**Hand-over after the visit to the regional plant-protection service**

The service lends spraying equipment to village crews and is going to tender for a folding crop-spraying quadcopter. Its crews now walk small terraced plots with knapsacks, which is slow and puts them in the spray. We should plan on 400 aircraft a year.

What they need:

- It carries 10 litres (10 kg) of water-based spray. With battery and an empty tank it weighs 17 kg. Every lot is weighed on acceptance.
- One battery empties one tank: ten minutes in the air at a mean draw of 3.4 kW.
- They already own the batteries: 44.4 V, 16 Ah, 4 kg, 165 x 90 mm and 206 mm high, with upright corners rounded to 8 mm. Their leads end in a keyed anti-spark plug for 180 A, 350 A peak.
- Flow is adjustable from 1 to 4 L/min. The pilot sets the droplet size, and it must not drift when the flow changes.
- It takes off from a trailer bed 2.0 m square.
- Folded, with propellers on, it goes into a van bay 950 mm wide, 750 mm long and 650 mm high.
- It stands with a full tank on a 20° headland and clears 70 mm stubble.
- One person unfolds it and changes tank and battery in the field, without tools.
- It follows the crop's height, warns of obstacles ahead and shows the pilot the view, at dusk too.
- Spray drift, dust and a rinse after each day must not reach the flight electronics.
- Crews break propellers and arms. Each must be replaceable by itself with hand tools.

We build light unmanned aircraft and farm sprayers. We mill, turn, weld, bond, print, and work sheet and tube in house. Regular suppliers cover forgings, castings, rubber, plastics by most routes, extrusions, composites, wood, springs and circuit boards.

---

**What the aircraft has to lift**

1. *Load cases.* My parts estimate is 19 kg with battery, so take-off is 29 kg, or 284 N: 71 N per rotor. For gusts and climbs I size each rotor for 132 N, which gives 4 x 132 / 284 = 1.86 times the weight. That 132 N at the end of an arm is the frame's main load.

2. *Propellers of 750 mm, axes 1,000 mm apart.* This spans 1,750 mm on the 2.0 m bed. At equal thrust, power goes with 1/diameter, so 600 mm propellers would draw a quarter more from a battery that is already tight. Propellers of 900 mm also fit the bed, but their folded blades would stick out almost 90 mm ahead of the nose in the van. The 345 mm blades lie along the arms and end about 16 mm ahead of it.

3. *Direct-drive outrunners, 120 rpm/V.* Hover needs 2.6 N m at 3,250 rpm, against 3.4 N m rated. Full thrust needs 4.7 N m at 4,400 rpm, against 6 N m peak. Two sealed 6901 bearings carry the thrust. Each speed controller sits in the pod under its motor, on a 3 mm aluminium lid in the downwash.

**Getting 1.75 m into a van bay**

4. *Arms fold level.* Folded upward, a rear rotor axis would stand at 390 + 362 = 752 mm, over the 650 mm limit. Folded down, the pod would hit the ground. So each arm turns 120° about an upright pin.

5. *Unequal arms.* The front arms reach 352 mm from their root tubes, the rear ones 392 mm, at 43° and 33° from the cross axis. Folded, the front pods lie outside the rear ones, with axes about 167 mm apart for 86 mm pods. The package is about 825 x 630 x 562 mm.

6. *A screwed sleeve locks each hinge.* A latch on the pin's far side would leave the pin's play in the arm. Instead an M48 x 3 sleeve of PA6-GF30 works as a union nut: its cone centres the outer half and draws the joint faces together, while the pin floats in a 6.2 mm bush. The rear joint carries 132 N x 0.362 m = 48 N m. Four turns free the sleeve, and a hose clip stops its slide.

7. *Carbon arm tubes, 35 x 32 mm.* Just outside the hinge the rear tube carries 132 N x 0.295 m = 39 N m. With a section modulus of 1,268 mm³ that is 31 MPa. Bonded aluminium rings back both ends and take the screws, so no thread is cut in carbon.

**Tank and battery in one narrow frame**

8. *The tank hangs between two rails.* The rails are 40 x 30 x 1.5 mm box tube, 256 mm apart inside. The HDPE tank's belly is 255 mm wide, and its shoulders rest on the rails. Two index plungers stop it lifting. Being near the rotors' centre, it shifts the centre of mass little as it drains: I estimate from 21 to 38 mm aft.

9. *The battery stands behind the tank.* Upright on the tank it would reach 500 + 206 = 706 mm. Lying flat it would block handle and filler. In its own cradle, four acetal guides take its corners, and a strap holds it.

10. *Root tubes are clamped between 2 mm aluminium decks.* M5 bolts run through 39.8 mm spacers in the 40 mm tubes, so tightening cannot crush them. Carbon decks would be lighter. I choose 5052 because it is cut and bent in house, with the cover tabs in one piece; this costs mass.

11. *Splayed skids.* With the centre of mass taken at 400 mm, a 20° slope needs 146 mm of base each way. Legs straight down from the rails give 143 mm. Splay and rake give 223 mm sideways and 197 mm to the front.

**Droplets that do not follow the flow**

12. *Spinning discs, not pressure nozzles.* From 1 to 4 L/min, a nozzle's pressure rises sixteen times, and its droplets change with it. A disc sets droplet size mainly by its speed. Two units rated 3 L/min each hang under the rear motors.

13. *Equal sharing.* A 1.6 mm orifice in each branch drops about 2.2 bar at 2 L/min, so small differences in hose matter little there. At 0.5 L/min it drops only 0.14 bar, and the sharing has to be tested. The check valve adds 0.5 bar, and the pump is rated 5 L/min and 4.8 bar. Strainer, shut-off coupling and flow meter complete the line.

**Keeping spray out of the electronics**

14. *The nose is a closed room.* Lower deck, bulkhead and splash wall bound it, and EPDM foam seals it to the ABS cover. The hollow rails would open it to the tail, and the front root tubes to their hinges, so foam plugs fill both rails beside the bulkhead and the bores of the front hinges, around their cables. Grommets of 8 mm would be loose in the floor; these have bores of 4 and 2.5 mm, like their cables, and each lead is drawn through before its plug is fitted. Controller, receiver, power module and distribution board sit inside, above 3 mm drains. The compass goes in the tail, away from the distribution board and the battery leads; as the tail is not sealed, it is a watertight type, IP67.

15. *Supply.* Full thrust is 4 x 4.7 N m x 461 rad/s = 8.7 kW at the shafts, about 240 A at 80% efficiency. The anti-spark plug is rated 180 A, 350 A peak. It is the only isolator; the pilot's disarm command stops the motors.

16. *Lines across the hinges.* Each arm's harness passes through an 18 mm bore, with at least 36 mm of slack coiled in the tube; folding takes 21 mm. Spray hoses sag 30 mm under the rear hinges.

17. *Bought sensing.* One radar looks down, one ahead; a camera with two lamps tilts under the nose.

**Making 400 a year**

- Decks, cradle plates, brackets, lids: laser-cut 5052, bent where needed. No dies, and outlines can change.
- Rails, roots, posts, stems: sawn stock, drilled in jigs.
- Hinge halves: turned and milled 6061-T6, since the joint faces and pin holes must agree.
- Motor pods and clamp caps: 1,600 a year each, die-cast A380 with draft; the motor seat is milled.
- Blades, sleeves, caps, clips, tee clamps: injection moulded. The threads of sleeves and caps are cut afterwards.
- Tank: rotationally moulded, 3 mm wall, with necks and bosses spin-welded on. Covers: vacuum-formed ABS with 3° draft.
- Skids: bent in the T4 temper, then aged to T6.

**Putting it together, and apart**

1. Join cross members, cradle posts and rails, and push a foam plug into each rail.
2. Add lower decks with the board, bulkhead, roots and seals; connect the battery leads.
3. Close with upper decks and splash wall; add leg sockets and cradle plates.
4. Hang pump, meter, camera and landing gear.
5. Build each arm on the bench, the front ones with a foam plug in the hinge's bore, and plug it into its root over the harness. Plug the controller and shut the pod, then add atomizer and propeller.
6. Mount the modules, close the covers, drop in tank and battery.

A blade comes off with one bolt; an arm with eight plug screws, its pod's lid and plugs and, at the rear, the tail cover and its hose.

**Check against the brief**

- 10 L: to be tested by filling. Belly and shoulder give about 7 + 3 L, with little room above.
- 17 kg: missed, about 19 kg. Carbon decks are the first remedy, but save only 400 cm³ x 1.1 g/cm³ = 0.44 kg; the other 1.6 kg must be found in frame, hinges and landing gear, piece by piece.
- Ten minutes: to be tested. Mean draw of 3.4 kW: missed by estimate. Full hover takes 4 x 2.6 x 340 = 3.5 kW at the shafts, 4.4 kW electrical. The mean over an emptying tank is about three quarters of that, plus spray gear: some 3.6 kW, slightly over. Ten minutes would leave about 15% charge. At 17 kg the rotors' mean falls to 3.3 x (22/24)^1.5 = 2.9 kW, 3.2 kW in all. That is only 6% under the limit, with efficiency and spray gear guessed, so the draw must be measured at the lower weight.
- Their battery: the nominal 165 x 90 mm pack fits, with 0.3 mm at each corner guide. Used packs swell, so theirs must be measured and the guides' play set to suit.
- 1 to 4 L/min: at most 2 L/min a unit, against 3 rated; to be tested with hose losses. Steady droplets: not shown. They must be measured at 1 and 4 L/min; if they drift, disc speed has to follow the flow.
- Trailer bed: met, 1,750 of 2,000 mm. Van bay: met, 825 x 630 x 562 mm in 950 x 750 x 650 mm.
- 20° slope: met, 26° at the front edge, for the assumed 400 mm height. Stubble of 70 mm: met, 75 mm under the skids' raised middle and 83 mm under the tank's feet.
- No tools: not yet shown. Sleeves, plungers, strap, hose coupling and plugs work by hand, but whether a hand tightens the sleeves enough is open (see the weak spots).
- Crop height, obstacles, view: equipment fitted; to be tested in flight.
- Drift and rinse: to be tested. Foam plugs and close grommets part the nose from the tail, the front hinges and the spray below. The tail is not sealed, though its compass is watertight, and the motor windings are open to the air. So are the pods: their speed controllers are potted, but the plugs beside them must be sealed too. The camera and both radars hang in the open and the status lamp sits in the tail, but none of them is specified as watertight yet.
- Separate replacement: met for arms. A blade comes off by itself, but blades are paired within 0.1 g, so a new one must match its partner's mass, or both are changed.

Weak spots: a hand-tight sleeve must keep its joint shut at 48 N m. A preload of 48 N m / 0.022 m = 2.2 kN only stops the 44 mm joint faces from tipping over their rim; to stay shut all over, they need at least 7 kN. What a hand gives, and what creep in the nylon leaves of it, must be worked out and then tested. A spring catch must stop the sleeve from working loose in flight. A catch on the sleeve's twelve ribs would let it back off by up to 3 / 12 = 0.25 mm, which opens the joint, so finer teeth have to be worked out. Folded arms have no catch; four 700 mm hook-and-loop straps, not in the model yet, are to tie each one to the skid leg beside it. And a quadcopter does not survive a lost rotor. So the flight controller must be set to hold it to 6 m/s and to 10 m above the lowest ground, and to stop the motors once it tips past 60°. Allowing 1 s for that and 1.4 s for the fall, it travels 6 x 2.4 = 14 m. Doubled for wind and tumbling, this sets the fence 30 m from people, the pilot included.

Open points, not yet in the model that follows:

- Sleeve catches, sleeve preload and weight hold up its release.
- Camera, radars and status lamp must be watertight types, IP67 like the compass, and the plugs in the pods sealed, before the rinse test.
- The four straps for the folded arms must be added.

design.py (build123d, millimetres) builds the pieces and their assembly, and ends with product, the parts list, where each made piece names the folder of its shop programs. Its other words: bodies: what moves as one, the first standing still; joins: how the copies of a body hold; joints: a tree, each at 0 in the pose drawn; stops: copies that meet at the end of a range; couples: gears, screws, belts and cables; cables: drawn only; order: each copy with the way it comes from, and how far; show: about six seconds of the product at work; carries: the load of its use; yearly: how many are made in a year; spec: the ratings, loads, sizes and flows of such a product; drives: what moves each axis; tools: tool points with their payload; balances: it walks, flies, swims or balances. Part 1 of 4:

FILE: design.py
"""Folding spray quadcopter, 10 litres. The nose points to -y, the aircraft's left is +x."""
import functools
import math
from collections import namedtuple

from build123d import *


# ---- layout
ARM_Z, ROTOR_AT = 390, 500  # height of the arms; x and y of each rotor
FRONT_SWEEP, REAR_SWEEP = 43, 33  # the arms' angles from the cross axis
FRONT_REACH, REAR_REACH = 352, 392  # root tube's end to rotor axis
FOLD, STOW = 120, 91  # how far an arm and a blade fold
CLEAR = {3: 3.4, 4: 4.5, 5: 5.5}  # ISO 273 medium
CLOSE_HOLE = 3.1  # for the M3 screws that clock a tube
TAPPING_CLEAR, TAPPING_PILOT = 3.2, 2.3  # for 2.9 mm screws in plastics
PITCH = {3: 0.5, 4: 0.7, 5: 0.8, 6: 0.75, 8: 1.25, 12: 1.5}  # M6 and M12 are the fine threads of the aerials and the tank's latches

# ---- frame
RAIL_W, RAIL_H, RAIL_WALL, RAIL_L, RAIL_X, RAIL_Y = 30, 40, 1.5, 370, 143, 42
RAIL_BOTTOM, RAIL_TOP = ARM_Z - RAIL_H / 2, ARM_Z + RAIL_H / 2
LEG_Y, LEG_BOLT = 158, 17  # legs from the rail's middle; their bolts from the leg
SIDE_BOLT_Z = 10  # level bolts, above and below the rail's middle
SPACER_HOLE, SPACER_D, SPACER_BORE, SPACER_L, SPACER_EDGE = 8.1, 8, 5.5, 39.8, 0.4  # they keep the through bolts from crushing rails and roots
RAIL_SPACER_BORE, RAIL_SPACER_L = CLEAR[4], RAIL_W - RAIL_WALL  # from a level bolt's head to the rail's inner wall
BEAM_L, BEAM_T, BEAM_YS = 2 * RAIL_X - RAIL_W, 10, (-84, 62, 184)  # the bulkhead and the two cross members
BEAM_SCREW_XS = (-108, -20, 20, 108)
BEAM_WINDOWS, BEAM_WINDOW_H = ((0, 26), (49, 44), (-49, 44)), 30  # middle and width
BULKHEAD_POCKETS, BULKHEAD_WEB = ((0, 26), (64, 76), (-64, 76)), 2  # the web shuts the power bay toward the tank
SOCKET_Y, SOCKET_X, SOCKET_BOLT_Y, SOCKET_FLANGE = 110, -175, 24, 3  # battery socket on the right rail
LEAD_HOLES, ACCESS_D = ((-RAIL_X, 44), (-RAIL_X, 20)), 9  # battery leads enter the right rail from below; holes for the driver
DECK_T, BEND_R = 2, 2
DECK_UNDER, DECK_OVER = RAIL_BOTTOM - DECK_T, RAIL_TOP + DECK_T
DECK_BACK, FLOOR_INSET = -79.5, 6.5  # the front decks end short of the tank's well; the lower one follows the nose cover's rim
FRONT_DECK = [(111, -271), (164, -232), (202, -193), (202, -180), (RAIL_X + RAIL_W / 2, -131), (RAIL_X + RAIL_W / 2, DECK_BACK)]
DRAIN_D, DRAINS = 3, [(s * x, y) for x, y in ((90, -96), (95, -250)) for s in (1, -1)]
REAR_DECK = [(72, 174), (72, 180), (90, 180), (90, 174), (165, 174), (165, 264), (134, 308)]
WAY_D, CAMERA_WAY, RADAR_WAY, PUMP_WAY, LEVEL_WAY = 12, (76, -244), (-98, -228), (52, -108), (-52, -108)  # cable ways
BUSH_WAY_D, BUSH_WAY_BORE, BUSH_LIP = 17, 13, 20  # in rails and pods: the leads pass with their lugs and plugs on
FRONT_HATCHES, REAR_HATCHES = [(0, -164, 112, 132), (105, -192, 30, 16)], [(0, 219, 116, 44)]  # middle and size
CONTROL_PLATE, CONTROL_PLATE_WAY = (0, -184, 134, 114), (-27, -212, 28, 10)  # it lifts off the power board; leads go down through the strip of hatch behind it
CONTROL_PLATE_SCREWS = [(s * 62, y) for y in (-134, -184, -234) for s in (1, -1)]
SIGNAL_WAY_Z = 8  # in the left rail's inner wall
CLINCH_HOLE = 4.2
ROOT_W, ROOT_WALL, FRONT_ROOT_L, REAR_ROOT_L = 40, 2, 124, 128
FRONT_ROOT_BOLTS, REAR_ROOT_BOLTS, ROOT_BOLT_Y = (-84, -115), (-118,), 13
ROOT_WAY_X, ROOT_WAY_D, AERIAL_X = -56, 20, -42
ROOT_SOCKET, ROOT_SOCKET_R, ROOT_SOCKET_L = 36.6, 5, 33  # milled to size in the tube's end

# ---- battery cradle
POST, POST_X, POST_BOTTOM, POST_TOP = 10, 79, 242, 408
POST_YS = (BEAM_YS[1] + BEAM_T, BEAM_YS[2] - BEAM_T)
CRADLE_Y, CRADLE_T = sum(POST_YS) / 2, 1.5
END_PLATE_H, END_SCREW_ZS, SIDE_PLATE_H, SIDE_SCREW_ZS = 120, (16, 36), 52, (26, 46)  # heights above the posts' feet
BATTERY, BATTERY_CORNER, BATTERY_EDGE = (165, 90, 206), 8, 4  # 12S 16 Ah pack
GUIDE_Z, GUIDE_L, GUIDE_T, GUIDE_SCREW, GUIDE_PLAY, GUIDE_BEVEL = 352, 100, 3, 38, 0.3, 30  # acetal wedges on the posts take the pack by its corners
STRAP_W, STRAP_T, STRAP_LAP, STRAP_SLOT = 25, 1.2, 70, (27, 3.5)  # round the pack and through the floor

# ---- landing gear
SKID_D, SKID_WALL, SKID_R = 18, 1.5, 45
SKID_TOP, SKID_KNEE, SKID_SPLAY, SKID_RAKE = 365, 305, 80, 128  # heights; how far the foot stands out and ahead
SKID_HUMP, SKID_HUMP_FOOT, SKID_HUMP_TOP = 84, 108, 70
LEG_SOCKET_D, LEG_SOCKET_H, LEG_FLANGE_T, LEG_PIN_Z = 24, 33, 8, 347
BAR_D, BAR_WALL, BAR_R, BAR_Z, BAR_END = 16, 1, 48, 166, 55  # the crossbar meets the legs square, at BAR_Z
TEE_WALL, TEE_LEG, TEE_BAR, TEE_GAP, TEE_WEB = 2.5, 20, 34, 0.3, 3
TEE_SCREWS, TEE_BOSS = ((16, 15), (-16, 7)), (6.6, 7)  # each faces a boss of the other half
SADDLE_X, SADDLE_T, SADDLE_BOLT, SADDLE_TOP, SADDLE_GAP = 49, 8, 14, 12, 0.5
RADAR_T, RADAR_ARM, RADAR_LEAN, RADAR, RADAR_BOLT, RADAR_HOLE = 3, 93, 12, (64, 64, 18), 20, 14
TERRAIN_RADAR, TERRAIN_BOLT = (86, 56, 18), (33, 18)

# ---- arm hinge, along x from the root tube's end
# The sleeve is a union nut: it screws onto the root, and its cone centres the barrel's collar and draws the joint faces together.
PLUG_L, PLUG_AF, PLUG_R, PLUG_SCREW_XS, PLUG_SCREW_Y = 32, ROOT_SOCKET - 0.1, ROOT_SOCKET_R + 0.5, (-8, -25), 11
HINGE_D, HINGE_BORE, MOUTH_R = 44, 18, 2  # the cable way's mouths in the joint faces are rounded
THREAD_D, THREAD_P, THREAD_START, THREAD_END, CORE_DRAFT = 48, 3, 7, 18.5, 1  # M48 x 3, greased
RING_BORE, RING_CORD, RING_GROOVE, RING_SQUEEZE = 44, 2.5, 4.5, 0.25  # a greased O-ring in the thread's relief keeps out grit and damps the sleeve
PIN_X, PIN_Y, PIN_D, PIN_L, PIN_HOLE = 30, 15.5, 6, 24, 5.98  # ISO 2338 6 x 24, pressed into both lugs
BUSH_D, BUSH_BORE, BUSH_GRIP, BUSH_EDGE = 8, 6.2, 0.03, 0.3  # the pin floats in its bush once the joint is drawn shut
KNUCKLE_R, TONGUE_T, FORK_W = 6, 12, 12.2
RELIEF = round((HINGE_D / 2 - PIN_Y) / math.tan(math.radians(90 - FOLD / 2)), 2)  # its edge is the folded stop
COLLAR_END, COLLAR_CONE, BARREL_D, BARREL_END, BARREL_SEAM, SEAM_W = 46, 60, 40, 97, 75, 3
TUBE_D, TUBE_BORE, TUBE_START, TUBE_END, BOND = 35, 32, 46, 44, 0.1  # the tube's ends are taken over its nut rings' flanges
BARREL_SCREW_XS, SCREW_SINK, NUT_RING_L, NUT_RING_FLANGE, NUT_RING_BORE = (61, 89), 0.35, 49, 2, 23
SLEEVE_START, SLEEVE_L, SLEEVE_D, SLEEVE_RIBS, SLEEVE_RIB, SLEEVE_TRAVEL = 1.5, 54, 54, 12, (5, 1.4), 66  # the gap before its mouth is spare travel
SLEEVE_NOSE, SLEEVE_LIP, SLEEVE_THREAD_END = (49, 46, 50), BARREL_D + 0.4, 21  # the nose's diameter, and where the step to it starts and ends
FRONT_CLIP, REAR_CLIP, VALVE_AT, VALVE_HALF = 172, 222, 150, 17  # from the rotor axis
CLIP_W, CLIP_WALL, CLIP_MOUTH, HOSE_D, HOSE_DROP, HOSE_SAG = 6, 1.6, 6.8, 8, 31, 30
CLIP_POST, CLIP_CORE, CLIP_SLIT, CLIP_EAR, CLIP_SCREW_DROP = 7.4, (1.4, 6.4), 2, 3, 22
COIL_START, COIL_R, COIL_PITCH, COIL_RAMP = 70, 12, 96, 88  # the harness lies coiled in the tube: 36 mm of slack, of which the fold takes 21

# ---- motor pod and rotor, about the rotor axis at the arm's height
POD_D, POD_WALL, POD_TOP, POD_BOTTOM, POD_DRAFT, CLAMP_GAP = 86, 3.4, 16, -21, 1.5, 0.5
CLAMP_END, CLAMP_WALL, CLAMP_HALF, CLAMP_EAR, CAP_EAR, CLAMP_SCREW_XS, CLAMP_SCREW_Y = -85, 4, 26.5, 8.5, 8, (-54, -77), 22
SPOT_FACE_D = 6.5  # DIN 974-1, under the clamp screws' heads
CLOCK_X, CLOCK_BOSS_D, CLOCK_BOSS_H = TUBE_START - BARREL_SCREW_XS[0] - TUBE_END, 10, 24  # a screw above and one below enter the nut ring and set the rotor upright
POD_ROOF, PHASE_WAY, PILOT_D, MOTOR_PCD, LID_PCD, LID_T = 3, (25, 14), 28, 46, 73, 3
LAMP_X, LAMP_PITCH, LAMP_D, ESC_D, ESC_H = -24, 9, 5, 60, 15
LID_DRAINS = [(s * 35, 0) for s in (1, -1)]  # either side of the speed controller
MOTOR_TOP, MOTOR_SLOTS, MOTOR_POLES, HUB_PCD, HUB_PILOT = 48, 36, 42, 23, 10  # 8020 outrunner
PIVOT, HUB_W, HUB_T, HUB_BLOCK, HUB_PLATE_T = 30, 26, 10, 31.6, 3
EYE_D, EYE_T, WASHER_T, WASHER_D = 28, 5.8, 1, 20
GATE_FLAT = 0.6  # on the eye's inner end: it keeps the gate's vestige off the hub
EYE_BUSH_D, EYE_BUSH_BORE, EYE_BUSH_WAIST = 12, 5.1, (2, 11)  # moulded into the eye, which it keys by a waist of this width and diameter
BLADE_BOLT, PLATE_HOLE, SHANK_SEAT = (5, 20, 7), 5.1, 2.5  # diameter, length and thread; close holes in plate and hub put the plain shank in double shear
HUB_GAP = EYE_T + 2 * WASHER_T
BLADE_Z = MOTOR_TOP + HUB_T + HUB_GAP / 2
BLADE_NOSE = 0.4  # the leading edge is rounded over this share of its land
# from the pivot: leading edge, trailing edge, pitch angle, thickness, land at the edges
BLADE_ROWS = [(0, 13.8, 13.8, 0, 5.4, 4.8), (10, 13.8, 13.8, 0, 5.4, 4.8), (20, 14, 14.6, 2, 5.4, 4.3), (35, 15.8, 20.8, 10, 5.2, 2.7), (55, 18, 32, 17, 4.7, 1.4), (80, 20, 38, 18, 4.3, 1),
              (110, 20, 37, 17.5, 4.1, 1), (150, 19, 33, 15.5, 3.7, 1), (200, 17, 27, 12.5, 3.2, 1), (250, 14, 21, 10.5, 2.7, 1), (295, 11.5, 15.5, 9, 2.2, 1), (325, 9.5, 11.5, 8, 1.9, 1), (345, 7, 8, 8, 1.7, 1)]

# ---- atomizer, below the pod's lid
STEM_D, STEM_WALL, STEM_L, STEM_SCREW = 14, 3, 172, 10
HANGER_D, HANGER_FLANGE, HANGER_T, HANGER_H, HANGER_PCD, HANGER_WAY = 20, 34, 3, 35, 27, 8
LID_Z = POD_BOTTOM - LID_T
STEM_TOP = LID_Z - HANGER_T
HEAD_Z = STEM_TOP - STEM_L
DISC_D, DISC_DROP, DISC_VANES, INLET_X = 68, 44, 24, -21

# ---- covers, heights from their rim
COVER_Z, COVER_WALL, COVER_DRAFT, COVER_ROUND, COVER_CORNER, NOTCH_GAP = 366, 1.7, 3, 5, 12, 1.5
NOSE_PLAN, NOSE_BACK = [(70, -286), (122, -276), (228, -194), (176, -138), (176, -40)], -79
NOSE_ROWS = {-300: (66, 124), -210: (95, 110), -120: (107, 96), -30: (103, 84)}  # at y: height of the crown, x of the crease
NOSE_CROWN_R, NOSE_FACET, NOSE_CREASE_R = 1000, 19, 40
NOSE_PANEL = (62, 57, 59, -1.5, 2)  # half width, height at the sides and in the middle, depth, run of its edges over that
NOSE_SCREWS, NOSE_SIDE_SCREW = (49, 21), (-109, 24)
TAIL_PLAN, TAIL_FRONT = [(180, 140), (174, 260), (130, 326)], 172
TAIL_XS = (0, 60, 95, 113, 133, 160, 190)
TAIL_ROWS = {130: (104, 104, 102, 90, 77, 70, 66), 200: (100, 99, 96, 85, 73, 66, 61), 265: (95, 92, 87, 79, 69, 61, 54), 340: (83, 79, 71, 66, 59, 50, 39)}
TAIL_PANEL = (106, 49, 63, 8, 1)
TAIL_SCREWS, TAIL_SIDE_SCREW, STATUS_D = (53, 30), (205, 24), 8
COVER_WASHER, COVER_WASHER_SET = (3.2, 7, 1), 0.85
TAB_W, TAB_OVER = 18, 8  # the decks' tabs that take the cover screws
# The nose is a closed room: lower deck, bulkhead and splash wall meet the cover through closed-cell foam
SPLASH_T, SPLASH_BEND_Y, SPLASH_ROW = 1.5, -90, (107.5, 92.5)  # the crown's height and crease over the splash wall
RAIL_FOAM_Y, RAIL_FOAM_L, HARNESS_FOAM_L = -88, 12, 20  # foam plugs in the rails, behind the leg bolts' spacers, and in the front hinges
SEAL_T, SEAL_W, SEAL_INSET, TAPE_T = 2, 18, 0.85, 2  # a seal is a lip that the cover's wall presses aside; its free edge lies SEAL_INSET within the outer face

# ---- tank, heights from the rails' top
TANK_WALL, TANK_FLOOR, TANK_ROUND, TANK_BLEND = 3, -287, 9, 2
TANK_FRONT, TANK_HALF, TANK_BACK, TANK_DEEP = -76, (120, 127.5), (40, 55), 76  # at the floor and at the rails; the shoulder reaches TANK_DEEP each way
SHOULDER = [(158, 0), (158, 44), (116, 80), (60, 90)]
SHOULDER_BEVEL = (62, 24, 20)  # from this height the faces slope in by the second size; corners are cut by the third
BELLY_FACET, DENT_R = (6, 26), 12  # the rear corners are cut by this much in x and y
BACK_DENT, FRONT_GROOVES = (-218, 70, 50, 4), ((68, 96), -165, 190, 3)  # height or x and height of the middle, size, depth
CHANNEL = (30, 40, 38, -70)  # hose channel in the front: half widths at its back and mouth, depth, top
HANDLE, GRIP, HANDLE_T = [(100, 30), (50, 152), (-108, 152), (-143, 30)], [(48, 70), (35, 125), (-88, 125), (-101, 70)], 32
FILLER_AT, FILLER_TILT, FILLER_D, FILLER_BORE, FILLER_L = (126, 0, 113), 35, 85, 64, 64
SUMP_D, SUMP_BORE, SUMP_L = 45, 24, 31
NECK_H, NECK_P, NECK_SPIGOT, BOSS_ROUND, RUN_OUT = 18, 3, 3, 4, 4.5  # M85 x 3 and M45 x 3; the necks are welded on over their whole foot
NECK_LIP, NECK_BEAD = (2.4, 2), 1  # the plain lip's step and height; a narrow bead on it presses into the gasket
CAP_SKIRT, CAP_WALL, CAP_H, CAP_RIBS, CAP_CROSS, VENT_D = 3.2, 3, 20.5, 12, (12, 40, 2.4, 2), 6  # the cross on the filler cap: from and to a radius, width, height
GASKET_T, GASKET_SQUEEZE, GASKET_GRIP, GASKET_LAP = 5, 0.5, 0.6, 3  # 40 Shore A
OUTLET_Z, LEVEL_Z, PORT_D = -215, -267, 16  # a pick-up hose leads from the outlet down to a strainer in the sump
LATCH_X, LATCH_D, LATCH_PIN, LATCH_TRAVEL, LATCH_THREAD, LATCH_PROUD = 103, 12, 6, 6, 20, 0.5  # two index plungers lock the tank in its well
LATCH_SOCKET, LATCH_FLANGE, LATCH_HOLE = (13, 8), (20, 2), (8, 7)  # diameter and depth of the spigot, flange and hole of their welded sockets
WEAR_STRIP, WEAR_STRIP_X = (60, 30, 3), 80  # on the bulkhead
FOOT, FOOT_WALL, INSERT_D, INSERT_FLANGE = (34, 15, 38), 2, 10, (19, 2)  # the feet's blind bosses are welded in
FEET = [(101, -50, 90), (-101, -50, 90), (95, 20, 0), (-95, 20, 0)]

# ---- equipment
BOARD, BOARD_T, BOARD_Y, BOARD_HOLES, STANDOFF_H = (104, 96), 2.4, -178, (45, 41), 8
BOARD_Z = RAIL_BOTTOM + STANDOFF_H
FRONT_OUT_Y, REAR_OUT_Y, MAIN_PADS, AUX_X, SIGNAL_AT = 24, -2, ((0, 16), (0, -8)), 16, (-24, -37)  # on the board
ARM_SIGNALS, PUMP_SIGNAL = [(s * x, y) for x, y in ((32, 41), (36, -19)) for s in (1, -1)], (0, 41)
PLUG_OVERHANG, PLUG_PINS, AUX_PINS = 16, (30, 5.45, 3.8), (30, 2.5, 1.9)  # pins: from the board's middle, half their pitch, hole
TERMINAL, TERMINAL_THREAD, TERMINAL_PINS = (16, 16, 13), 12, (6, 2.54, 1.6)  # the battery leads' M8 terminals; pins in a row, their pitch, hole
LUG_PALM, LUG_BARREL, LUG_L = (13, 2.5), (9, 20), 36  # DIN 46235 8-16
ARM_PLUG, AUX_PLUG, SIGNAL_PLUG = (42, 22, 10.8), (20, 10.4, 5.4), (26, 5, 8)  # XT90, XT30 and JST PH, each with its socket
CAMERA_AT, CAMERA, CAMERA_LUG, CAMERA_DROP, CAMERA_SCREW_X, YOKE_T = (0, -245, 344), (100, 40, 44), 33, 8, 8, 2
PUMP_Y, PUMP_Z, PUMP_PLATE_Y, PUMP_BOLT_X, PUMP_BOLT_ZS, PUMP_PLATE_W, PUMP_PLATE_T = -138, 290, -106, 20, (0, 44), 60, 4
METER_AT, SPLITTER_AT, PLUMB_Z, PLUMB_SCREW = (32, 212), (-24, 264), 356, 15
PLUG, PLUG_Z, COAX_PLUG_D = (6, 9, 6), 8, 3.5  # a module's plugs, and their height above the deck; the aerials' MMCX plugs pass their studs' holes
# the modules: middle, size, and plugs (the way that each faces, its place along that side)
MODULES = {"Flight controller": ((0, -172), (72, 46, 18), [(90, 24), (90, 8), (90, -8), (180, -12), (180, 12), (0, 12), (90, -24), (-90, -24)]),
           "Power module": ((-100, -126), (54, 36, 16), [(0, 12), (0, -10), (0, 1), (180, -4)]),
           "Receiver": ((98, -140), (44, 62, 20), [(180, 20), (-90, -14), (-90, 0), (-90, 14), (180, -15)]),
           "CAN hub": ((-98, -190), (56, 36, 14), [(0, 6), (-90, 0), (180, -10)])}
GNSS_AT, GNSS_D, GNSS_H = (0, 276), 54, 14  # the compass stands in the tail, far from the power board and its leads

ON, UNDER = (Align.CENTER, Align.CENTER, Align.MIN), (Align.CENTER, Align.CENTER, Align.MAX)
CUT = Mode.SUBTRACT


def tan(degrees):
    return math.tan(math.radians(degrees))


def both_sides(half):
    return [*half, *[(-x, y) for x, y in reversed(half) if x]]


def corners(x, y):
    return [(x, y), (-x, y), (-x, -y), (x, -y)]


def ring_of(pcd):
    """Four places on a bolt circle, between the axes."""
    return corners(pcd / 8 ** 0.5, pcd / 8 ** 0.5)


def facing(point, way):
    """A place whose z axis points that way."""
    return Location(Plane(point, z_dir=way))


def upright(point, way):
    """The same for a level way, with y pointing up."""
    return Location(Plane(point, x_dir=Vector(0, 0, 1).cross(Vector(way)), z_dir=way))


def turned(profile, axis=Axis.Z):
    """The solid of a profile of (radius, place along the axis)."""
    with BuildPart() as p:
        with BuildSketch(Plane.XZ):
            Polygon(*(profile if axis == Axis.Z else [(s, r) for r, s in profile]), align=None)
        revolve(axis=axis)
    return p.part


def tapped(d, deep):
    """A blind tapped hole that opens at z = 0, with the drill's run-out and point."""
    core, floor = (d - PITCH[d]) / 2, -deep - 2 * PITCH[d]
    return turned([(0, 1), (d / 2, 1), (d / 2, -deep), (core, -deep), (core, floor), (0, floor - core / tan(59))])


def flange(t, angle, length, width, run=0.0):
    """A sheet that lies on z = 0 from x = -run - t to 0, bends up by the angle and goes on for the length."""
    a, r = math.radians(angle), BEND_R * t / DECK_T
    at = lambda radius, turn, on=0: (radius * math.sin(turn) + on * math.cos(turn), r + t - radius * math.cos(turn) + on * math.sin(turn))
    with BuildPart() as p:
        with BuildSketch(Plane.XZ):
            with BuildLine():
                for radius in (r, r + t):
                    ThreePointArc(at(radius, 0), at(radius, a / 2), at(radius, a))
                Polyline(at(r, a), at(r, a, length), at(r + t, a, length), at(r + t, a))
                Polyline((0, t), (-run - t, t), (-run - t, 0), (0, 0))
            make_face()
        extrude(amount=width / 2, both=True)
    return p.part


def on_flange(t, angle, up):
    """The place on the outer face of such a flange, so far past its bend; z points out of the sheet."""
    a, r = math.radians(angle), BEND_R * t / DECK_T + t
    point = (r * math.sin(a) + up * math.cos(a), 0, r - r * math.cos(a) + up * math.sin(a))
    return Location(Plane(point, x_dir=(0, 1, 0), z_dir=(math.sin(a), 0, -math.cos(a))))


# ---- where the arms are. side: 1 if the hinge pin lies to the arm's left; spin: 1 anticlockwise from above
Arm = namedtuple("Arm", "name x y heading reach side spin blades")
ARMS = [Arm("front left", ROTOR_AT, -ROTOR_AT, -FRONT_SWEEP, FRONT_REACH, 1, -1, 24), Arm("front right", -ROTOR_AT, -ROTOR_AT, 180 + FRONT_SWEEP, FRONT_REACH, -1, 1, -25),
        Arm("rear left", ROTOR_AT, ROTOR_AT, REAR_SWEEP, REAR_REACH, -1, 1, -24), Arm("rear right", -ROTOR_AT, ROTOR_AT, 180 - REAR_SWEEP, REAR_REACH, 1, -1, 35)]
PODS = [Location((a.x, a.y, ARM_Z), (0, 0, a.heading)) for a in ARMS]
ROOTS = [pod * Pos(-a.reach, 0, 0) for pod, a in zip(PODS, ARMS)]
HINGES = [root * Rot(90 - 90 * a.side, 0, 0) for root, a in zip(ROOTS, ARMS)]
ROTORS = [Location((a.x, a.y, ARM_Z), (0, 0, a.blades)) for a in ARMS]
BLADES = [[rotor * Rot(0, 0, turn) * Pos(PIVOT, 0, BLADE_Z) for turn in (0, 180)] for rotor in ROTORS]


def plan(place, x=0.0, y=0.0):
    point = (place * Pos(x, y, 0)).position
    return point.X, point.Y


LEGS = [(sx * RAIL_X, RAIL_Y + sy * LEG_Y) for sy in (-1, 1) for sx in (1, -1)]
LEG_BOLTS = [(x, y + s * LEG_BOLT) for x, y in LEGS for s in (-1, 1)]
ROOT_BOLTS = [plan(root, x, s * ROOT_BOLT_Y) for root, xs in zip(ROOTS, [FRONT_ROOT_BOLTS] * 2 + [REAR_ROOT_BOLTS] * 2) for x in xs for s in (-1, 1)]
DECK_PLUG_SCREWS = [plan(root, PLUG_SCREW_XS[1], s * PLUG_SCREW_Y) for root in ROOTS[2:] for s in (-1, 1)]
BOARD_POSTS = [(x, BOARD_Y + y) for x, y in corners(*BOARD_HOLES)]
CAMERA_SCREWS = [(s * CAMERA_SCREW_X, CAMERA_AT[1] - 3) for s in (-1, 1)]
PLUMB_SCREWS = [(METER_AT[0], METER_AT[1] + s * PLUMB_SCREW) for s in (-1, 1)] + [(SPLITTER_AT[0] + s * 11, SPLITTER_AT[1] - 11) for s in (-1, 1)]

# A tab: the cover's wall at its rim (x, y), the way that it faces, its width, and its screws (along the wall, above the rim)
Tab = namedtuple("Tab", "at way width screws")
NOSE_TABS = [Tab((s * NOSE_SCREWS[0], NOSE_PLAN[0][1] + NOSE_PANEL[3]), -90, TAB_W, [(0, NOSE_SCREWS[1])]) for s in (-1, 1)]
NOSE_TABS += [Tab((s * NOSE_PLAN[-1][0], NOSE_SIDE_SCREW[0]), 90 - 90 * s, TAB_W, [(0, NOSE_SIDE_SCREW[1])]) for s in (-1, 1)]
TAIL_TABS = [Tab((0, TAIL_PLAN[-1][1] - TAIL_PANEL[3]), 90, 2 * TAIL_SCREWS[0] + TAB_W, [(s * TAIL_SCREWS[0], TAIL_SCREWS[1]) for s in (-1, 1)])]
TAIL_TAPER = (TAIL_PLAN[0][0] - TAIL_PLAN[1][0]) / (TAIL_PLAN[1][1] - TAIL_PLAN[0][1])
TAIL_SIDE_X = TAIL_PLAN[1][0] + TAIL_TAPER * (TAIL_PLAN[1][1] - TAIL_SIDE_SCREW[0])
TAIL_TABS += [Tab((s * TAIL_SIDE_X, TAIL_SIDE_SCREW[0]), 90 - s * (90 - math.degrees(math.atan(TAIL_TAPER))), TAB_W, [(0, TAIL_SIDE_SCREW[1])]) for s in (-1, 1)]


def on_cover(tab, along, up):
    """A place on a cover's outer face, in the product; z points out."""
    return Pos(*tab.at, COVER_Z) * Rot(0, 0, tab.way) * Pos(-up * tan(COVER_DRAFT), along, up) * Rot(0, 90 - COVER_DRAFT, 0)


NOSE_FIXINGS, TAIL_FIXINGS = ([on_cover(t, *s) for t in tabs for s in t.screws] for tabs in (NOSE_TABS, TAIL_TABS))
STATUS_AT = on_cover(TAIL_TABS[0], 0, TAIL_SCREWS[1])


def skid_point(z, y=None):
    """A point of a skid's centre line, in the skid's own frame; on the rear leg unless y is given."""
    part = (SKID_KNEE - z) / (SKID_KNEE - SKID_D / 2)
    return Vector(SKID_SPLAY * part, LEG_Y + SKID_RAKE * part if y is None else y, z)


SKID_HALF = [Vector(0, LEG_Y, SKID_TOP), skid_point(SKID_KNEE), skid_point(SKID_D / 2), skid_point(SKID_D / 2, SKID_HUMP_FOOT), skid_point(SKID_HUMP, SKID_HUMP_TOP)]
SKID_PATH = SKID_HALF + [Vector(p.X, -p.Y, p.Z) for p in reversed(SKID_HALF)]
LEG_WAY = Vector(SKID_SPLAY, -SKID_RAKE, SKID_D / 2 - SKID_KNEE).normalized()  # down the left front leg
BAR_DOWN = Vector(0, LEG_WAY.Y, LEG_WAY.Z).normalized()
BAR_KINK = math.asin(LEG_WAY.X)
BAR_JOINT = Vector(RAIL_X + skid_point(BAR_Z).X, RAIL_Y - skid_point(BAR_Z).Y, BAR_Z)
BAR_AT = Vector(0, BAR_JOINT.Y, BAR_Z) + BAR_DOWN * BAR_END * math.sin(BAR_KINK)
BAR_HALF, BAR_STUB = BAR_JOINT.X - BAR_END * math.cos(BAR_KINK), BAR_END - SKID_D / 2 - 1
BAR_PATH = [Vector(x, y) for x, y in both_sides([(BAR_HALF, 0), (BAR_HALF + BAR_STUB * math.cos(BAR_KINK), BAR_STUB * math.sin(BAR_KINK))][::-1])]
RADAR_PLATE_AT = Pos(0, BAR_AT.Y, BAR_AT.Z - BAR_D / 2 - RADAR_T)
RADAR_BEND = Pos(0, -RADAR_ARM, 0) * Rot(0, 0, -90)
RADAR_SEAT = RADAR_BEND * on_flange(RADAR_T, 90 + RADAR_LEAN, RADAR[1] / 2 - 1)
FILLER = Location(FILLER_AT, (0, FILLER_TILT, 0))
SUMP = Location((0, 0, TANK_FLOOR - SUMP_L), (180, 0, 0))
BOSSES = [mouth * Pos(0, 0, -NECK_H) for mouth in (FILLER, SUMP)]
CHANNEL_Y = TANK_FRONT + CHANNEL[2]
PORTS = [upright((0, CHANNEL_Y, z), (0, -1, 0)) for z in (OUTLET_Z, LEVEL_Z)]
BACK_LEAN = (TANK_BACK[1] - TANK_BACK[0]) / (2 * TANK_ROUND - TANK_FLOOR)


def on_tank_back(x, z):
    return upright((x, TANK_BACK[0] + BACK_LEAN * (z - TANK_FLOOR), z), (0, 1, -BACK_LEAN))


LATCH_SEATS = [on_tank_back(s * LATCH_X, ARM_Z - RAIL_TOP) for s in (1, -1)]
TANK_HOLES = [(at, bore + 2 * NECK_SPIGOT) for at, bore in zip(BOSSES, (FILLER_BORE, SUMP_BORE))] + [(port, PORT_D) for port in PORTS]
TANK_HOLES += [(facing((x, y, TANK_FLOOR), (0, 0, -1)), INSERT_D) for x, y, _ in FEET] + [(at, LATCH_SOCKET[0]) for at in LATCH_SEATS]


# ---------------------------------------------------------------- covers
def cover_walls(outline, inset):
    below = 10
    with BuildPart() as p:
        with BuildSketch(Plane.XY.offset(-below)) as rim:
            Polygon(*both_sides(outline), align=None)
            fillet(rim.vertices(), COVER_CORNER)
            offset(amount=below * tan(COVER_DRAFT) - inset)
        extrude(amount=below + 115, taper=COVER_DRAFT)
    return p.part


def top_edges(body):
    """Where a cover's crown meets its walls."""
    edges = [e for f in body.faces() if f.normal_at().Z > 0.5 for e in f.edges()]
    return [e for e in edges if edges.count(e) == 1]


def panel(size, y, inset):
    """The panel in a cover's end wall, with sloping edges and an arched head; raised if its depth is negative."""
    half, side, middle, deep, slope = size
    way, sunk = math.copysign(1, y), math.copysign(1, deep)
    wall = Plane((0, y, 0), x_dir=(-way, 0, 0), z_dir=(0, way, tan(COVER_DRAFT)))
    with BuildPart() as p:
        for level in (-deep, sunk):
            grow = sunk * (level * slope + inset * (math.hypot(1, slope) - slope))
            with BuildSketch(wall.offset(level - inset)):
                with BuildLine():
                    ThreePointArc((half + grow, side + grow), (0, middle + grow), (-half - grow, side + grow))
                    Polyline((-half - grow, side + grow), (-half - grow, -20), (half + grow, -20), (half + grow, side + grow))
                make_face()
        loft(ruled=True)
    return p.part


def nose_row(top, crease, inset):
    edge, wide = top - crease ** 2 / (2 * NOSE_CROWN_R), 250
    with BuildSketch() as row:
        with BuildLine():
            ThreePointArc((-crease, edge), (0, top), (crease, edge))
            Polyline(*both_sides([(crease, edge), (wide, edge - (wide - crease) * tan(NOSE_FACET)), (wide, -30)]))
        make_face()
        fillet(row.vertices().group_by(Axis.Y)[-1], NOSE_CREASE_R)
        if inset:
            offset(amount=-inset)
    return row.sketch


@functools.cache
def nose_body(inset):
    with BuildPart() as crown:
        for y, row in NOSE_ROWS.items():
            with BuildSketch(Plane.XZ.offset(-y)):
                add(nose_row(*row, inset))
        loft()
    with BuildPart() as p:
        add(cover_walls(NOSE_PLAN, inset))
        add(crown.part, mode=Mode.INTERSECT)
        fillet(top_edges(p.part), COVER_ROUND - inset)
        add(panel(NOSE_PANEL, NOSE_PLAN[0][1], inset))
    return p.part


@functools.cache
def tail_body(inset):
    with BuildPart() as crown:
        for y, heights in TAIL_ROWS.items():
            line = Edge.make_spline([Vector(x, z) for x, z in both_sides(list(zip(TAIL_XS, heights))[::-1])])
            tops = [line.position_at(k / 24) + line.tangent_at(k / 24).rotate(Axis.Z, 90) * inset for k in range(25)]
            with BuildSketch(Plane.XZ.offset(-y)):
                with BuildLine():
                    Spline(*tops)
                    Polyline(tops[-1], (tops[-1].X, -30), (tops[0].X, -30), tops[0])
                make_face()
        loft()
    with BuildPart() as p:
        add(cover_walls(TAIL_PLAN, inset))
        add(crown.part, mode=Mode.INTERSECT)
        fillet(top_edges(p.part), COVER_ROUND - inset)
        add(panel(TAIL_PANEL, TAIL_PLAN[-1][1], inset), mode=CUT)
    return p.part


NOTCH_W, NOTCH_H, NOTCH_R = ROOT_W + 2 * NOTCH_GAP, RAIL_TOP + NOTCH_GAP - COVER_Z, 3
NOTCH_XS = {"nose": (-73, -57), "tail": (-21, -9)}  # where the walls cross the root tubes


def cover(body, end, keep, roots, notch, holes):
    with BuildPart() as p:
        add(body(0))
        add(body(COVER_WALL), mode=CUT)
        split(bisect_by=Plane.XY)
        split(bisect_by=Plane.XZ.offset(-end), keep=keep)
        with BuildSketch(*[Plane(Pos(0, 0, -ARM_Z) * root * upright((notch[0], 0, 0), (1, 0, 0))) for root in roots]):
            RectangleRounded(NOTCH_W, 2 * NOTCH_H, NOTCH_R)
        extrude(amount=notch[1] - notch[0], mode=CUT)
        for place, d in holes:
            with Locations(Pos(0, 0, -COVER_Z) * place):
                Cylinder(d / 2, 4 * COVER_WALL, mode=CUT)
    return p.part


def make_nose_cover():
    return cover(nose_body, NOSE_BACK, Keep.TOP, ROOTS[:2], NOTCH_XS["nose"], [(at, CLEAR[3]) for at in NOSE_FIXINGS])


def make_tail_cover():
    return cover(tail_body, TAIL_FRONT, Keep.BOTTOM, ROOTS[2:], NOTCH_XS["tail"], [(at, CLEAR[3]) for at in TAIL_FIXINGS] + [(STATUS_AT, STATUS_D)])


# ---------------------------------------------------------------- seals of the nose
SPLASH_Y = SPLASH_BEND_Y - (BEND_R / DECK_T + 1) * SPLASH_T  # the splash wall's front face
FRAME_W, ABOVE = 2 * RAIL_X + RAIL_W, (Align.CENTER, Align.MIN)


def nose_plan(inset, back):
    """The nose cover's rim, so far within its outer face."""
    with BuildSketch() as s:
        Polygon(*both_sides(NOSE_PLAN), align=None)
        fillet(s.vertices(), max(COVER_CORNER, inset + 2))
        offset(amount=-inset)
        split(bisect_by=Plane.XZ.offset(-back))
    return s.sketch


def nose_section(inset, bottom):
    """The same across the cover at the splash wall; heights from its rim."""
    half, high = NOSE_PLAN[-1][0] - inset, 2 * SPLASH_ROW[0]
    with BuildSketch() as s:
        Polygon(*both_sides([(half - z * tan(COVER_DRAFT), z) for z in (bottom, high)]), align=None)
        add(nose_row(*SPLASH_ROW, inset), mode=Mode.INTERSECT)
        fillet([v for v in s.vertices() if abs(v.X) > RAIL_X and v.Y > bottom + 1], max(COVER_ROUND - inset, 2))
    return s.sketch


def make_splash_wall():
    """Its foot lies under the front deck's screws."""
    with BuildPart() as p:
        with Locations(Pos(0, SPLASH_BEND_Y, 0) * Rot(0, 0, -90)):
            add(flange(SPLASH_T, 90, SPLASH_ROW[0], FRAME_W, run=DECK_BACK - SPLASH_BEND_Y - SPLASH_T))
        with BuildSketch(Plane.XZ):
            with Locations((0, COVER_Z - DECK_OVER)):
                add(nose_section(FLOOR_INSET, 0))
        extrude(amount=-2 * SPLASH_Y, mode=Mode.INTERSECT)
        with Locations(*[(x, BEAM_YS[0]) for x in BEAM_SCREW_XS]):
            Hole(CLEAR[4] / 2)
    return p.part


def make_splash_seal():
    """An arch on the splash wall, with a leg down the outside of each rail."""
    floor, deck_top = RAIL_BOTTOM - COVER_Z, DECK_OVER - COVER_Z
    with BuildPart() as p:
        with BuildSketch():
            add(nose_section(SEAL_INSET, floor))
            add(nose_section(SEAL_INSET + SEAL_W, floor), mode=CUT)
            Rectangle(FRAME_W, deck_top, align=ABOVE, mode=CUT)
        extrude(amount=SEAL_T)
    return p.part


def floor_seals():
    """A band along the lower deck's edge, notched for the tabs; the root tubes cut it in three."""
    half, _, _, deep, slope = NOSE_PANEL
    front = NOSE_PLAN[0][1] + SEAL_INSET
    with BuildSketch() as s:
        add(nose_plan(SEAL_INSET, SPLASH_Y - SEAL_T))
        Polygon(*both_sides([(half + deep * slope, front + deep), (half, front)]), align=None)
        add(nose_plan(SEAL_INSET + SEAL_W, DECK_BACK), mode=CUT)
        with Locations(*[Pos(0, 0, -ARM_Z) * root for root in ROOTS[:2]]):
            Rectangle(2 * FRONT_ROOT_L, ROOT_W + 2 * TAPE_T, mode=CUT)
        with Locations(*[tab_bend(tab) for tab in NOSE_TABS]):
            Rectangle(SEAL_W, TAB_W, align=(Align.MIN, Align.CENTER), mode=CUT)
    return s.faces().sort_by(Axis.X)


def floor_seal(k):
    face = floor_seals()[k]
    with BuildPart() as p:
        extrude(face, amount=SEAL_T, dir=(0, 0, 1))
    return p.part


def make_front_seal():
    return floor_seal(1)


def make_side_seal():
    return floor_seal(2)


def rail_foam(side, z, wide, high):
    """Fills a rail beside the bulkhead, around an arm's harness and a slot for the other cables; drawn as squeezed."""
    with BuildPart() as p:
        with BuildSketch(Plane.XZ.offset(-RAIL_FOAM_L / 2)):
            Rectangle(RAIL_W - 2 * RAIL_WALL, RAIL_H - 2 * RAIL_WALL)
            with Locations((-side * LANE, 8.5 - RAIL_H / 2)):
                Circle(HARNESS_T / 2, mode=CUT)
            with Locations((-LANE, z)):
                RectangleRounded(wide, high, 0.3 * min(wide, high), mode=CUT)
        extrude(amount=RAIL_FOAM_L)
    return p.part


def make_left_rail_foam():
    """Its slot takes the three leads to the tail."""
    return rail_foam(1, 9.9, 8, 3.8)


def make_right_rail_foam():
    """Its slot takes both battery leads."""
    return rail_foam(-1, 8.5, LEAD_D, LEAD_D + 9)


def make_root_tape():
    """Foam tape over a front root, which the cover's notch squeezes."""
    start, end = NOTCH_XS["nose"]
    with BuildPart() as p:
        with BuildSketch(Plane.YZ.offset(start)) as s:
            with Locations((0, -ROOT_W / 2)):
                Rectangle(ROOT_W + 2 * TAPE_T, ROOT_W + TAPE_T, align=ABOVE)
                fillet(s.vertices().group_by(Axis.Y)[-1], NOTCH_R)
                Rectangle(ROOT_W, ROOT_W, align=ABOVE, mode=CUT)
        extrude(amount=end - start)
    return p.part


# ---------------------------------------------------------------- tank
def inset_sketch(outline, inset, plane, radius=0):
    with BuildSketch(plane) as s:
        Polygon(*outline, align=None)
        if inset:
            offset(amount=-inset, kind=Kind.INTERSECTION)
        if radius:
            fillet(s.vertices(), radius)
    return s.sketch


def creases(body):
    """The edges at which two faces meet at an angle."""
    sides = {}
    for face in body.faces():
        for edge in face.edges():
            sides.setdefault(edge, []).append(face)
    return [e for e, f in sides.items() if len(f) == 2 and f[0].normal_at(e @ 0.5).get_angle(f[1].normal_at(e @ 0.5)) > 3]


def blends(tank):
    """The creases on the tank's shoulder."""
    return [e for e in creases(tank) if e.center().Z > 2 * TANK_ROUND]


def boss(d, length, inset):
    """The seat of a neck of that diameter; its end is at z = 0."""
    with BuildPart() as p:
        with Locations((0, 0, -inset)):
            Cylinder(d / 2 + BOSS_ROUND - inset, length, align=UNDER)
        fillet(p.edges().sort_by(Axis.Z)[-1], BOSS_ROUND - inset)
    return p.part


def dent(wide, high, deep, inset):
    """What a shallow recess takes out of a wall that lies on z = 0."""
    with BuildPart() as p:
        with Locations((0, 0, -deep - inset)):
            Box(wide + 2 * inset, high + 2 * inset, 3 * DENT_R, align=ON)
        fillet(p.edges(), DENT_R + inset)
    return p.part


@functools.cache
def tank_body(inset):
    """The tank's outside, or with an inset the room in it."""
    edge = TANK_ROUND - inset
    high, back, corner = SHOULDER_BEVEL
    top, wide = SHOULDER[-1][1], SHOULDER[0][0]
    with BuildPart() as shoulder:
        extrude(inset_sketch(both_sides(SHOULDER), inset, Plane.XZ), amount=TANK_DEEP, both=True)
        side = both_sides([(TANK_DEEP, -20), (TANK_DEEP, high), (TANK_DEEP - 1.5 * back, high + 1.5 * (top - high))])
        extrude(inset_sketch(side, inset, Plane.YZ), amount=2 * wide, both=True, mode=Mode.INTERSECT)
        outline = both_sides([(wide - 2 * corner, -TANK_DEEP - corner), (wide + corner, 2 * corner - TANK_DEEP), (wide + corner, TANK_DEEP - 2 * corner), (wide - 2 * corner, TANK_DEEP + corner)])
        extrude(inset_sketch(outline, inset, Plane.XY), amount=2 * top, both=True, mode=Mode.INTERSECT)
        fillet(shoulder.edges(), edge)
    with BuildPart() as belly:
        for k, z in enumerate((TANK_FLOOR + inset, 2 * TANK_ROUND)):
            half = [(TANK_HALF[k], TANK_FRONT + 0.5), (TANK_HALF[k], TANK_BACK[k] - BELLY_FACET[1]), (TANK_HALF[k] - BELLY_FACET[0], TANK_BACK[k])]
            add(inset_sketch(both_sides(half), inset, Plane.XY.offset(z)))
        loft(ruled=True)
        fillet([e for e in belly.edges() if e.center().Z < 0], edge)
    with BuildPart() as channel:
        narrow, mouth, deep, roof = CHANNEL
        outline = both_sides([(2 * mouth - narrow, TANK_FRONT - deep), (narrow, CHANNEL_Y)])
        extrude(inset_sketch(outline, -inset, Plane.XY.offset(roof + inset)), amount=roof - TANK_FLOOR + 20, dir=(0, 0, -1))
        fillet([e for e in channel.edges() if e.center().Z > TANK_FLOOR], TANK_ROUND + inset)
    with BuildPart() as handle:
        with BuildSketch(Plane.XZ):
            add(inset_sketch(HANDLE, inset, Plane.XY, 22 - inset))
            add(inset_sketch(GRIP, -inset, Plane.XY, 8 + inset), mode=CUT)
        extrude(amount=HANDLE_T / 2 - inset, both=True)
        fillet([e for e in handle.edges() if abs(e.center().Y) > 1], TANK_ROUND - 2 - inset)
    with BuildPart() as p:
        add(belly.part)
        add(channel.part, mode=CUT)
        with Locations(on_tank_back(0, BACK_DENT[0])):
            add(dent(*BACK_DENT[1:], inset), mode=CUT)
        with Locations(*[upright((s * x, TANK_FRONT + 0.5, FRONT_GROOVES[1]), (0, -1, 0)) for x in FRONT_GROOVES[0] for s in (1, -1)]):
            add(dent(2 * DENT_R + 1, *FRONT_GROOVES[2:], inset), mode=CUT)
        fillet([e for e in creases(p.part) if e.center().Z < 0], TANK_ROUND - 3 - inset)
        add(shoulder.part)
        with Locations(BOSSES[1]):
            add(boss(SUMP_D, SUMP_L, inset))
        fillet(creases(p.part), TANK_BLEND + inset)
        with Locations(BOSSES[0]):
            add(boss(FILLER_D, FILLER_L - NECK_H, inset))
        if inset:  # the melt rounds these corners on the inside
            fillet(blends(p.part), inset)
        add(handle.part)
        if inset:
            fillet(blends(p.part), inset)
    return p.part


def make_tank():
    with BuildPart() as p:
        add(tank_body(0))
        add(tank_body(TANK_WALL), mode=CUT)
        for place, d in TANK_HOLES:
            with Locations(place):
                Cylinder(d / 2, 3 * TANK_WALL, mode=CUT)
    return p.part


# ---------------------------------------------------------------- blades
def blade_section(row):
    """A blade's outline at one station: upper face, trailing land, lower face and rounded nose."""
    x, lead, trail, pitch, thick, land = row
    camber = (lead + trail) * 0.03 * min(1, pitch / 6)
    at = lambda s, up: Vector(x, s, s * tan(pitch) + up)
    upper, lower = ([at(lead - BLADE_NOSE * land, k * land / 2), at(lead - 0.4 * (lead + trail), camber + k * thick / 2), at(-trail, k * land / 2)] for k in (1, -1))
    return Wire([Edge.make_spline(upper), Edge.make_line(upper[2], lower[2]), Edge.make_spline(lower[::-1]), Edge.make_spline([lower[0], at(lead, 0), upper[0]])])


EYE_BUSH_HALF = [(EYE_BUSH_D / 2, EYE_T / 2), (EYE_BUSH_D / 2, EYE_BUSH_WAIST[0] / 2), (EYE_BUSH_WAIST[1] / 2, EYE_BUSH_WAIST[0] / 2)]


def make_blade_bush(bore=EYE_BUSH_BORE):
    half = [(bore / 2, EYE_T / 2), *EYE_BUSH_HALF]
    return turned(half + [(r, -z) for r, z in reversed(half)])


def make_blade_ccw():
    """Blades are weighed and fitted in pairs within 0.1 g."""
    with BuildPart() as p:
        add(Solid.make_loft([blade_section(row) for row in BLADE_ROWS]))
        Cylinder(EYE_D / 2, EYE_T)
        split(bisect_by=Plane.YZ.offset(GATE_FLAT - EYE_D / 2))
        add(make_blade_bush(0), mode=CUT)
    return p.part


def make_blade_cw():
    with BuildPart() as p:
        add(mirror(make_blade_ccw(), about=Plane.XZ, mode=Mode.PRIVATE))
    return p.part


# ---------------------------------------------------------------- frame
ACROSS, ALONG = (0, 90, 0), (90, 0, 0)  # turn a cylinder's axis to x, to y


def rail_holes(side):
    """Place, diameter and depth of each hole in the left (1) or right (-1) rail."""
    outer, inner, up = side * RAIL_W / 2, -side * RAIL_W / 2, (0, 0, 1)
    holes = [(facing((0, s * LEG_Y + k * LEG_BOLT, RAIL_H / 2), up), SPACER_HOLE, RAIL_H) for s in (-1, 1) for k in (-1, 1)]
    wall = lambda x, y, z, d: (facing((x, y - RAIL_Y, z), (x, 0, 0)), d, RAIL_WALL)
    screws = [(inner, BEAM_YS[1], CLEAR[4], SPACER_HOLE)] + [(outer, SOCKET_Y + s * SOCKET_BOLT_Y, CLEAR[3], ACCESS_D) for s in (-1, 1) if side < 0]
    holes += [wall(k * x, y, s * SIDE_BOLT_Z, near if k > 0 else far) for x, y, near, far in screws for k, s in corners(1, 1)]
    if side > 0:
        return holes + [wall(inner, y, SIGNAL_WAY_Z, BUSH_WAY_D) for _, y in LEGS[::2]]
    return holes + [(facing((x + RAIL_X, y - RAIL_Y, -RAIL_H / 2), (0, 0, -1)), BUSH_WAY_D, RAIL_WALL) for x, y in LEAD_HOLES]


def box_tube(plane, width, height, wall, length, holes):
    with BuildPart() as p:
        with BuildSketch(plane):
            RectangleRounded(width, height, 1)
            Rectangle(width - 2 * wall, height - 2 * wall, mode=CUT)
        extrude(amount=length)
        for place, d, deep in holes:
            with Locations(place):
                Cylinder(d / 2, deep, align=UNDER, mode=CUT)
    return p.part


def make_left_rail():
    return box_tube(Plane.XZ.offset(-RAIL_L / 2), RAIL_W, RAIL_H, RAIL_WALL, RAIL_L, rail_holes(1))


def make_right_rail():
    return box_tube(Plane.XZ.offset(-RAIL_L / 2), RAIL_W, RAIL_H, RAIL_WALL, RAIL_L, rail_holes(-1))


def root_holes(front):
    top = lambda x, y: Pos(x, y, ROOT_W / 2)
    holes = [(top(x, s * PLUG_SCREW_Y), CLEAR[4], ROOT_W) for x in PLUG_SCREW_XS for s in (-1, 1)]
    holes += [(top(x, s * ROOT_BOLT_Y), SPACER_HOLE, ROOT_W) for x in (FRONT_ROOT_BOLTS if front else REAR_ROOT_BOLTS) for s in (-1, 1)]
    if front:  # M6 x 0.75 for an aerial
        return holes + [(facing((AERIAL_X, 0, -ROOT_W / 2), (0, 0, -1)), 6, ROOT_WALL)]
    return holes + [(facing((ROOT_WAY_X, ROOT_W / 2, 0), (0, 1, 0)), ROOT_WAY_D, ROOT_WALL)]


def root_tube(length, front):
    with BuildPart() as p:
        add(box_tube(Plane.YZ.offset(-length), ROOT_W, ROOT_W, ROOT_WALL, length, root_holes(front)))
        with BuildSketch(Plane.YZ):
            RectangleRounded(ROOT_SOCKET, ROOT_SOCKET, ROOT_SOCKET_R)
        extrude(amount=-ROOT_SOCKET_L, mode=CUT)
    return p.part


def make_front_root():
    return root_tube(FRONT_ROOT_L, True)


def make_rear_root():
    return root_tube(REAR_ROOT_L, False)


def spacer_tube(bore, length):
    with BuildPart() as p:
        Cylinder(SPACER_D / 2, length, align=UNDER)
        chamfer(p.edges().sort_by(Axis.Z)[0], SPACER_EDGE)
        Hole(bore / 2)
    return p.part


def make_spacer():
    return spacer_tube(SPACER_BORE, SPACER_L)


def make_rail_spacer():
    return spacer_tube(RAIL_SPACER_BORE, RAIL_SPACER_L)


BEAM_END_TAPS = [facing((s * BEAM_L / 2, 0, k * SIDE_BOLT_Z), (s, 0, 0)) for s in (-1, 1) for k in (-1, 1)]
BEAM_EDGE_TAPS = [facing((x, 0, s * RAIL_H / 2), (0, 0, s)) for x in BEAM_SCREW_XS for s in (-1, 1)]
BEAM_END_DEEP, BEAM_EDGE_DEEP, BEAM_BORE, BEAM_WINDOW_R = 11.5, 9.5, (8, 4.5), 5


def make_cross_member():
    with BuildPart() as p:
        with BuildSketch(Plane.XZ):
            Rectangle(BEAM_L, RAIL_H)
            for x, wide in BEAM_WINDOWS:
                with Locations((x, 0)):
                    RectangleRounded(wide, BEAM_WINDOW_H, BEAM_WINDOW_R, mode=CUT)
            with Locations((LATCH_X, 0), (-LATCH_X, 0)):
                Circle(LATCH_D / 2, mode=CUT)
        extrude(amount=BEAM_T / 2, both=True)
        with Locations(*[facing((x, -BEAM_T / 2, z), (0, -1, 0)) for x, z in corners(POST_X, SIDE_BOLT_Z)]):
            CounterBoreHole(CLEAR[4] / 2, BEAM_BORE[0] / 2, BEAM_BORE[1])
        for places, deep in ((BEAM_END_TAPS, BEAM_END_DEEP), (BEAM_EDGE_TAPS, BEAM_EDGE_DEEP)):
            with Locations(*places):
                add(tapped(4, deep), mode=CUT)
    return p.part


def make_bulkhead():
    with BuildPart() as p:
        Box(BEAM_L, BEAM_T, RAIL_H)
        with BuildSketch(Plane.XZ.offset(BEAM_T / 2)):
            for x, wide in BULKHEAD_POCKETS:
                with Locations((x, 0)):
                    RectangleRounded(wide, BEAM_WINDOW_H, BEAM_WINDOW_R)
        extrude(amount=BULKHEAD_WEB - BEAM_T, mode=CUT)
        with Locations(*BEAM_EDGE_TAPS):
            add(tapped(4, BEAM_EDGE_DEEP), mode=CUT)
    return p.part

def tab_bend(tab):
    """Where a tab starts to bend, on the lower deck's underside; x points out."""
    r, a = BEND_R + DECK_T, math.radians(90 + COVER_DRAFT)
    high = DECK_UNDER - COVER_Z + r - r * math.cos(a)
    return Pos(*tab.at, 0) * Rot(0, 0, tab.way) * Pos(-high * tan(COVER_DRAFT) - COVER_WALL / math.sin(a) - r * math.sin(a), 0, 0)


def deck_plan(half):
    with BuildSketch() as s:
        Polygon(*both_sides(half), align=None)
        fillet(s.vertices(), 2)
    return s.sketch


def deck(outline, holes, hatches=(), tabs=(), lamp=None):
    with BuildPart() as p:
        with BuildSketch():
            add(outline)
            for x, y, wide, long in hatches:
                with Locations((x, y)):
                    RectangleRounded(wide, long, 6, mode=CUT)
            for d, places in holes:
                with Locations(*places):
                    Circle(d / 2, mode=CUT)
        extrude(amount=DECK_T)
        for tab in tabs:
            with Locations(tab_bend(tab)):
                add(flange(DECK_T, 90 + COVER_DRAFT, tab.screws[0][1] + TAB_OVER - 6, tab.width, run=10))
        for place, d in [(on_cover(t, *s), CLINCH_HOLE) for t in tabs for s in t.screws] + ([(lamp, STATUS_D)] if lamp else []):
            with Locations(Pos(0, 0, -DECK_UNDER) * place):
                Cylinder(d / 2, 3 * DECK_T, align=UNDER, mode=CUT)
    return p.part


FRONT_DECK_HOLES = [(CLEAR[5], LEG_BOLTS[:4] + ROOT_BOLTS[:8]), (CLEAR[4], [(x, BEAM_YS[0]) for x in BEAM_SCREW_XS]), (WAY_D, [CAMERA_WAY, RADAR_WAY])]
REAR_DECK_HOLES = [(CLEAR[5], LEG_BOLTS[4:] + ROOT_BOLTS[8:]), (CLEAR[4], DECK_PLUG_SCREWS + [(x, BEAM_YS[2]) for x in BEAM_SCREW_XS])]


def make_front_upper_deck():
    return deck(deck_plan(FRONT_DECK), FRONT_DECK_HOLES + [(CLINCH_HOLE, CONTROL_PLATE_SCREWS)], FRONT_HATCHES)


def make_controller_plate():
    with BuildPart() as p:
        with BuildSketch():
            for (x, y, wide, long), mode in ((CONTROL_PLATE, Mode.ADD), (CONTROL_PLATE_WAY, CUT)):
                with Locations((x, y)):
                    RectangleRounded(wide, long, 4, mode=mode)
            with Locations(*CONTROL_PLATE_SCREWS):
                Circle(CLEAR[3] / 2, mode=CUT)
        extrude(amount=DECK_T)
    return p.part


def make_front_lower_deck():
    return deck(nose_plan(FLOOR_INSET, DECK_BACK), FRONT_DECK_HOLES + [(DRAIN_D, DRAINS), (WAY_D, [PUMP_WAY, LEVEL_WAY]), (CLEAR[3], BOARD_POSTS), (CLINCH_HOLE, CAMERA_SCREWS)], tabs=NOSE_TABS)


def make_rear_upper_deck():
    return deck(deck_plan(REAR_DECK), REAR_DECK_HOLES, REAR_HATCHES)


def make_rear_lower_deck():
    return deck(deck_plan(REAR_DECK), REAR_DECK_HOLES + [(WAY_D, [METER_AT]), (CLINCH_HOLE, PLUMB_SCREWS)], tabs=TAIL_TABS, lamp=STATUS_AT)


# ---------------------------------------------------------------- battery cradle
POST_TAPS = [(facing((0, POST / 2, ARM_Z - POST_BOTTOM + s * SIDE_BOLT_Z), (0, 1, 0)), 4) for s in (-1, 1)]
POST_TAPS += [(facing((0, POST / 2, z), (0, 1, 0)), 3) for z in END_SCREW_ZS]
POST_TAPS += [(facing((POST / 2, 0, z), (1, 0, 0)), 3) for z in (*SIDE_SCREW_ZS, *[GUIDE_Z - POST_BOTTOM + s * GUIDE_SCREW for s in (-1, 1)])]
POST_FOOT, POST_FOOT_DEEP = facing((0, 0, 0), (0, 0, -1)), 8
CRADLE_W, CRADLE_L = 2 * POST_X + POST, POST_YS[1] - POST_YS[0] + POST


def make_cradle_post():
    with BuildPart() as p:
        Box(POST, POST, POST_TOP - POST_BOTTOM, align=ON)
        for place, d in POST_TAPS:
            with Locations(place):
                Cylinder(d / 2, POST, align=UNDER, mode=CUT)
        with Locations(POST_FOOT):
            add(tapped(3, POST_FOOT_DEEP), mode=CUT)
    return p.part


def cradle_plate(size, middle, windows, screws):
    with BuildPart() as p:
        with BuildSketch():
            with Locations(middle):
                RectangleRounded(*size, 2)
            for x, y, wide, high in windows:
                with Locations((x, y)):
                    RectangleRounded(wide, high, min(4, 0.4 * high), mode=CUT)
            with Locations(*screws):
                Circle(CLEAR[3] / 2, mode=CUT)
        extrude(amount=CRADLE_T)
    return p.part


def make_cradle_end():
    windows = [(0, 62, 30, 80), (-54, 70, 36, 66), (54, 70, 36, 66), (0, 0, 86, 14)]
    return cradle_plate((CRADLE_W, END_PLATE_H), (0, END_PLATE_H / 2), windows, [(s * POST_X, z) for s in (-1, 1) for z in END_SCREW_ZS])


def make_cradle_side():
    half = (CRADLE_L - POST) / 2
    return cradle_plate((CRADLE_L, SIDE_PLATE_H), (0, SIDE_PLATE_H / 2), [(x, 24, 24, 30) for x in (-30, 0, 30)], [(s * half, z) for s in (-1, 1) for z in SIDE_SCREW_ZS])
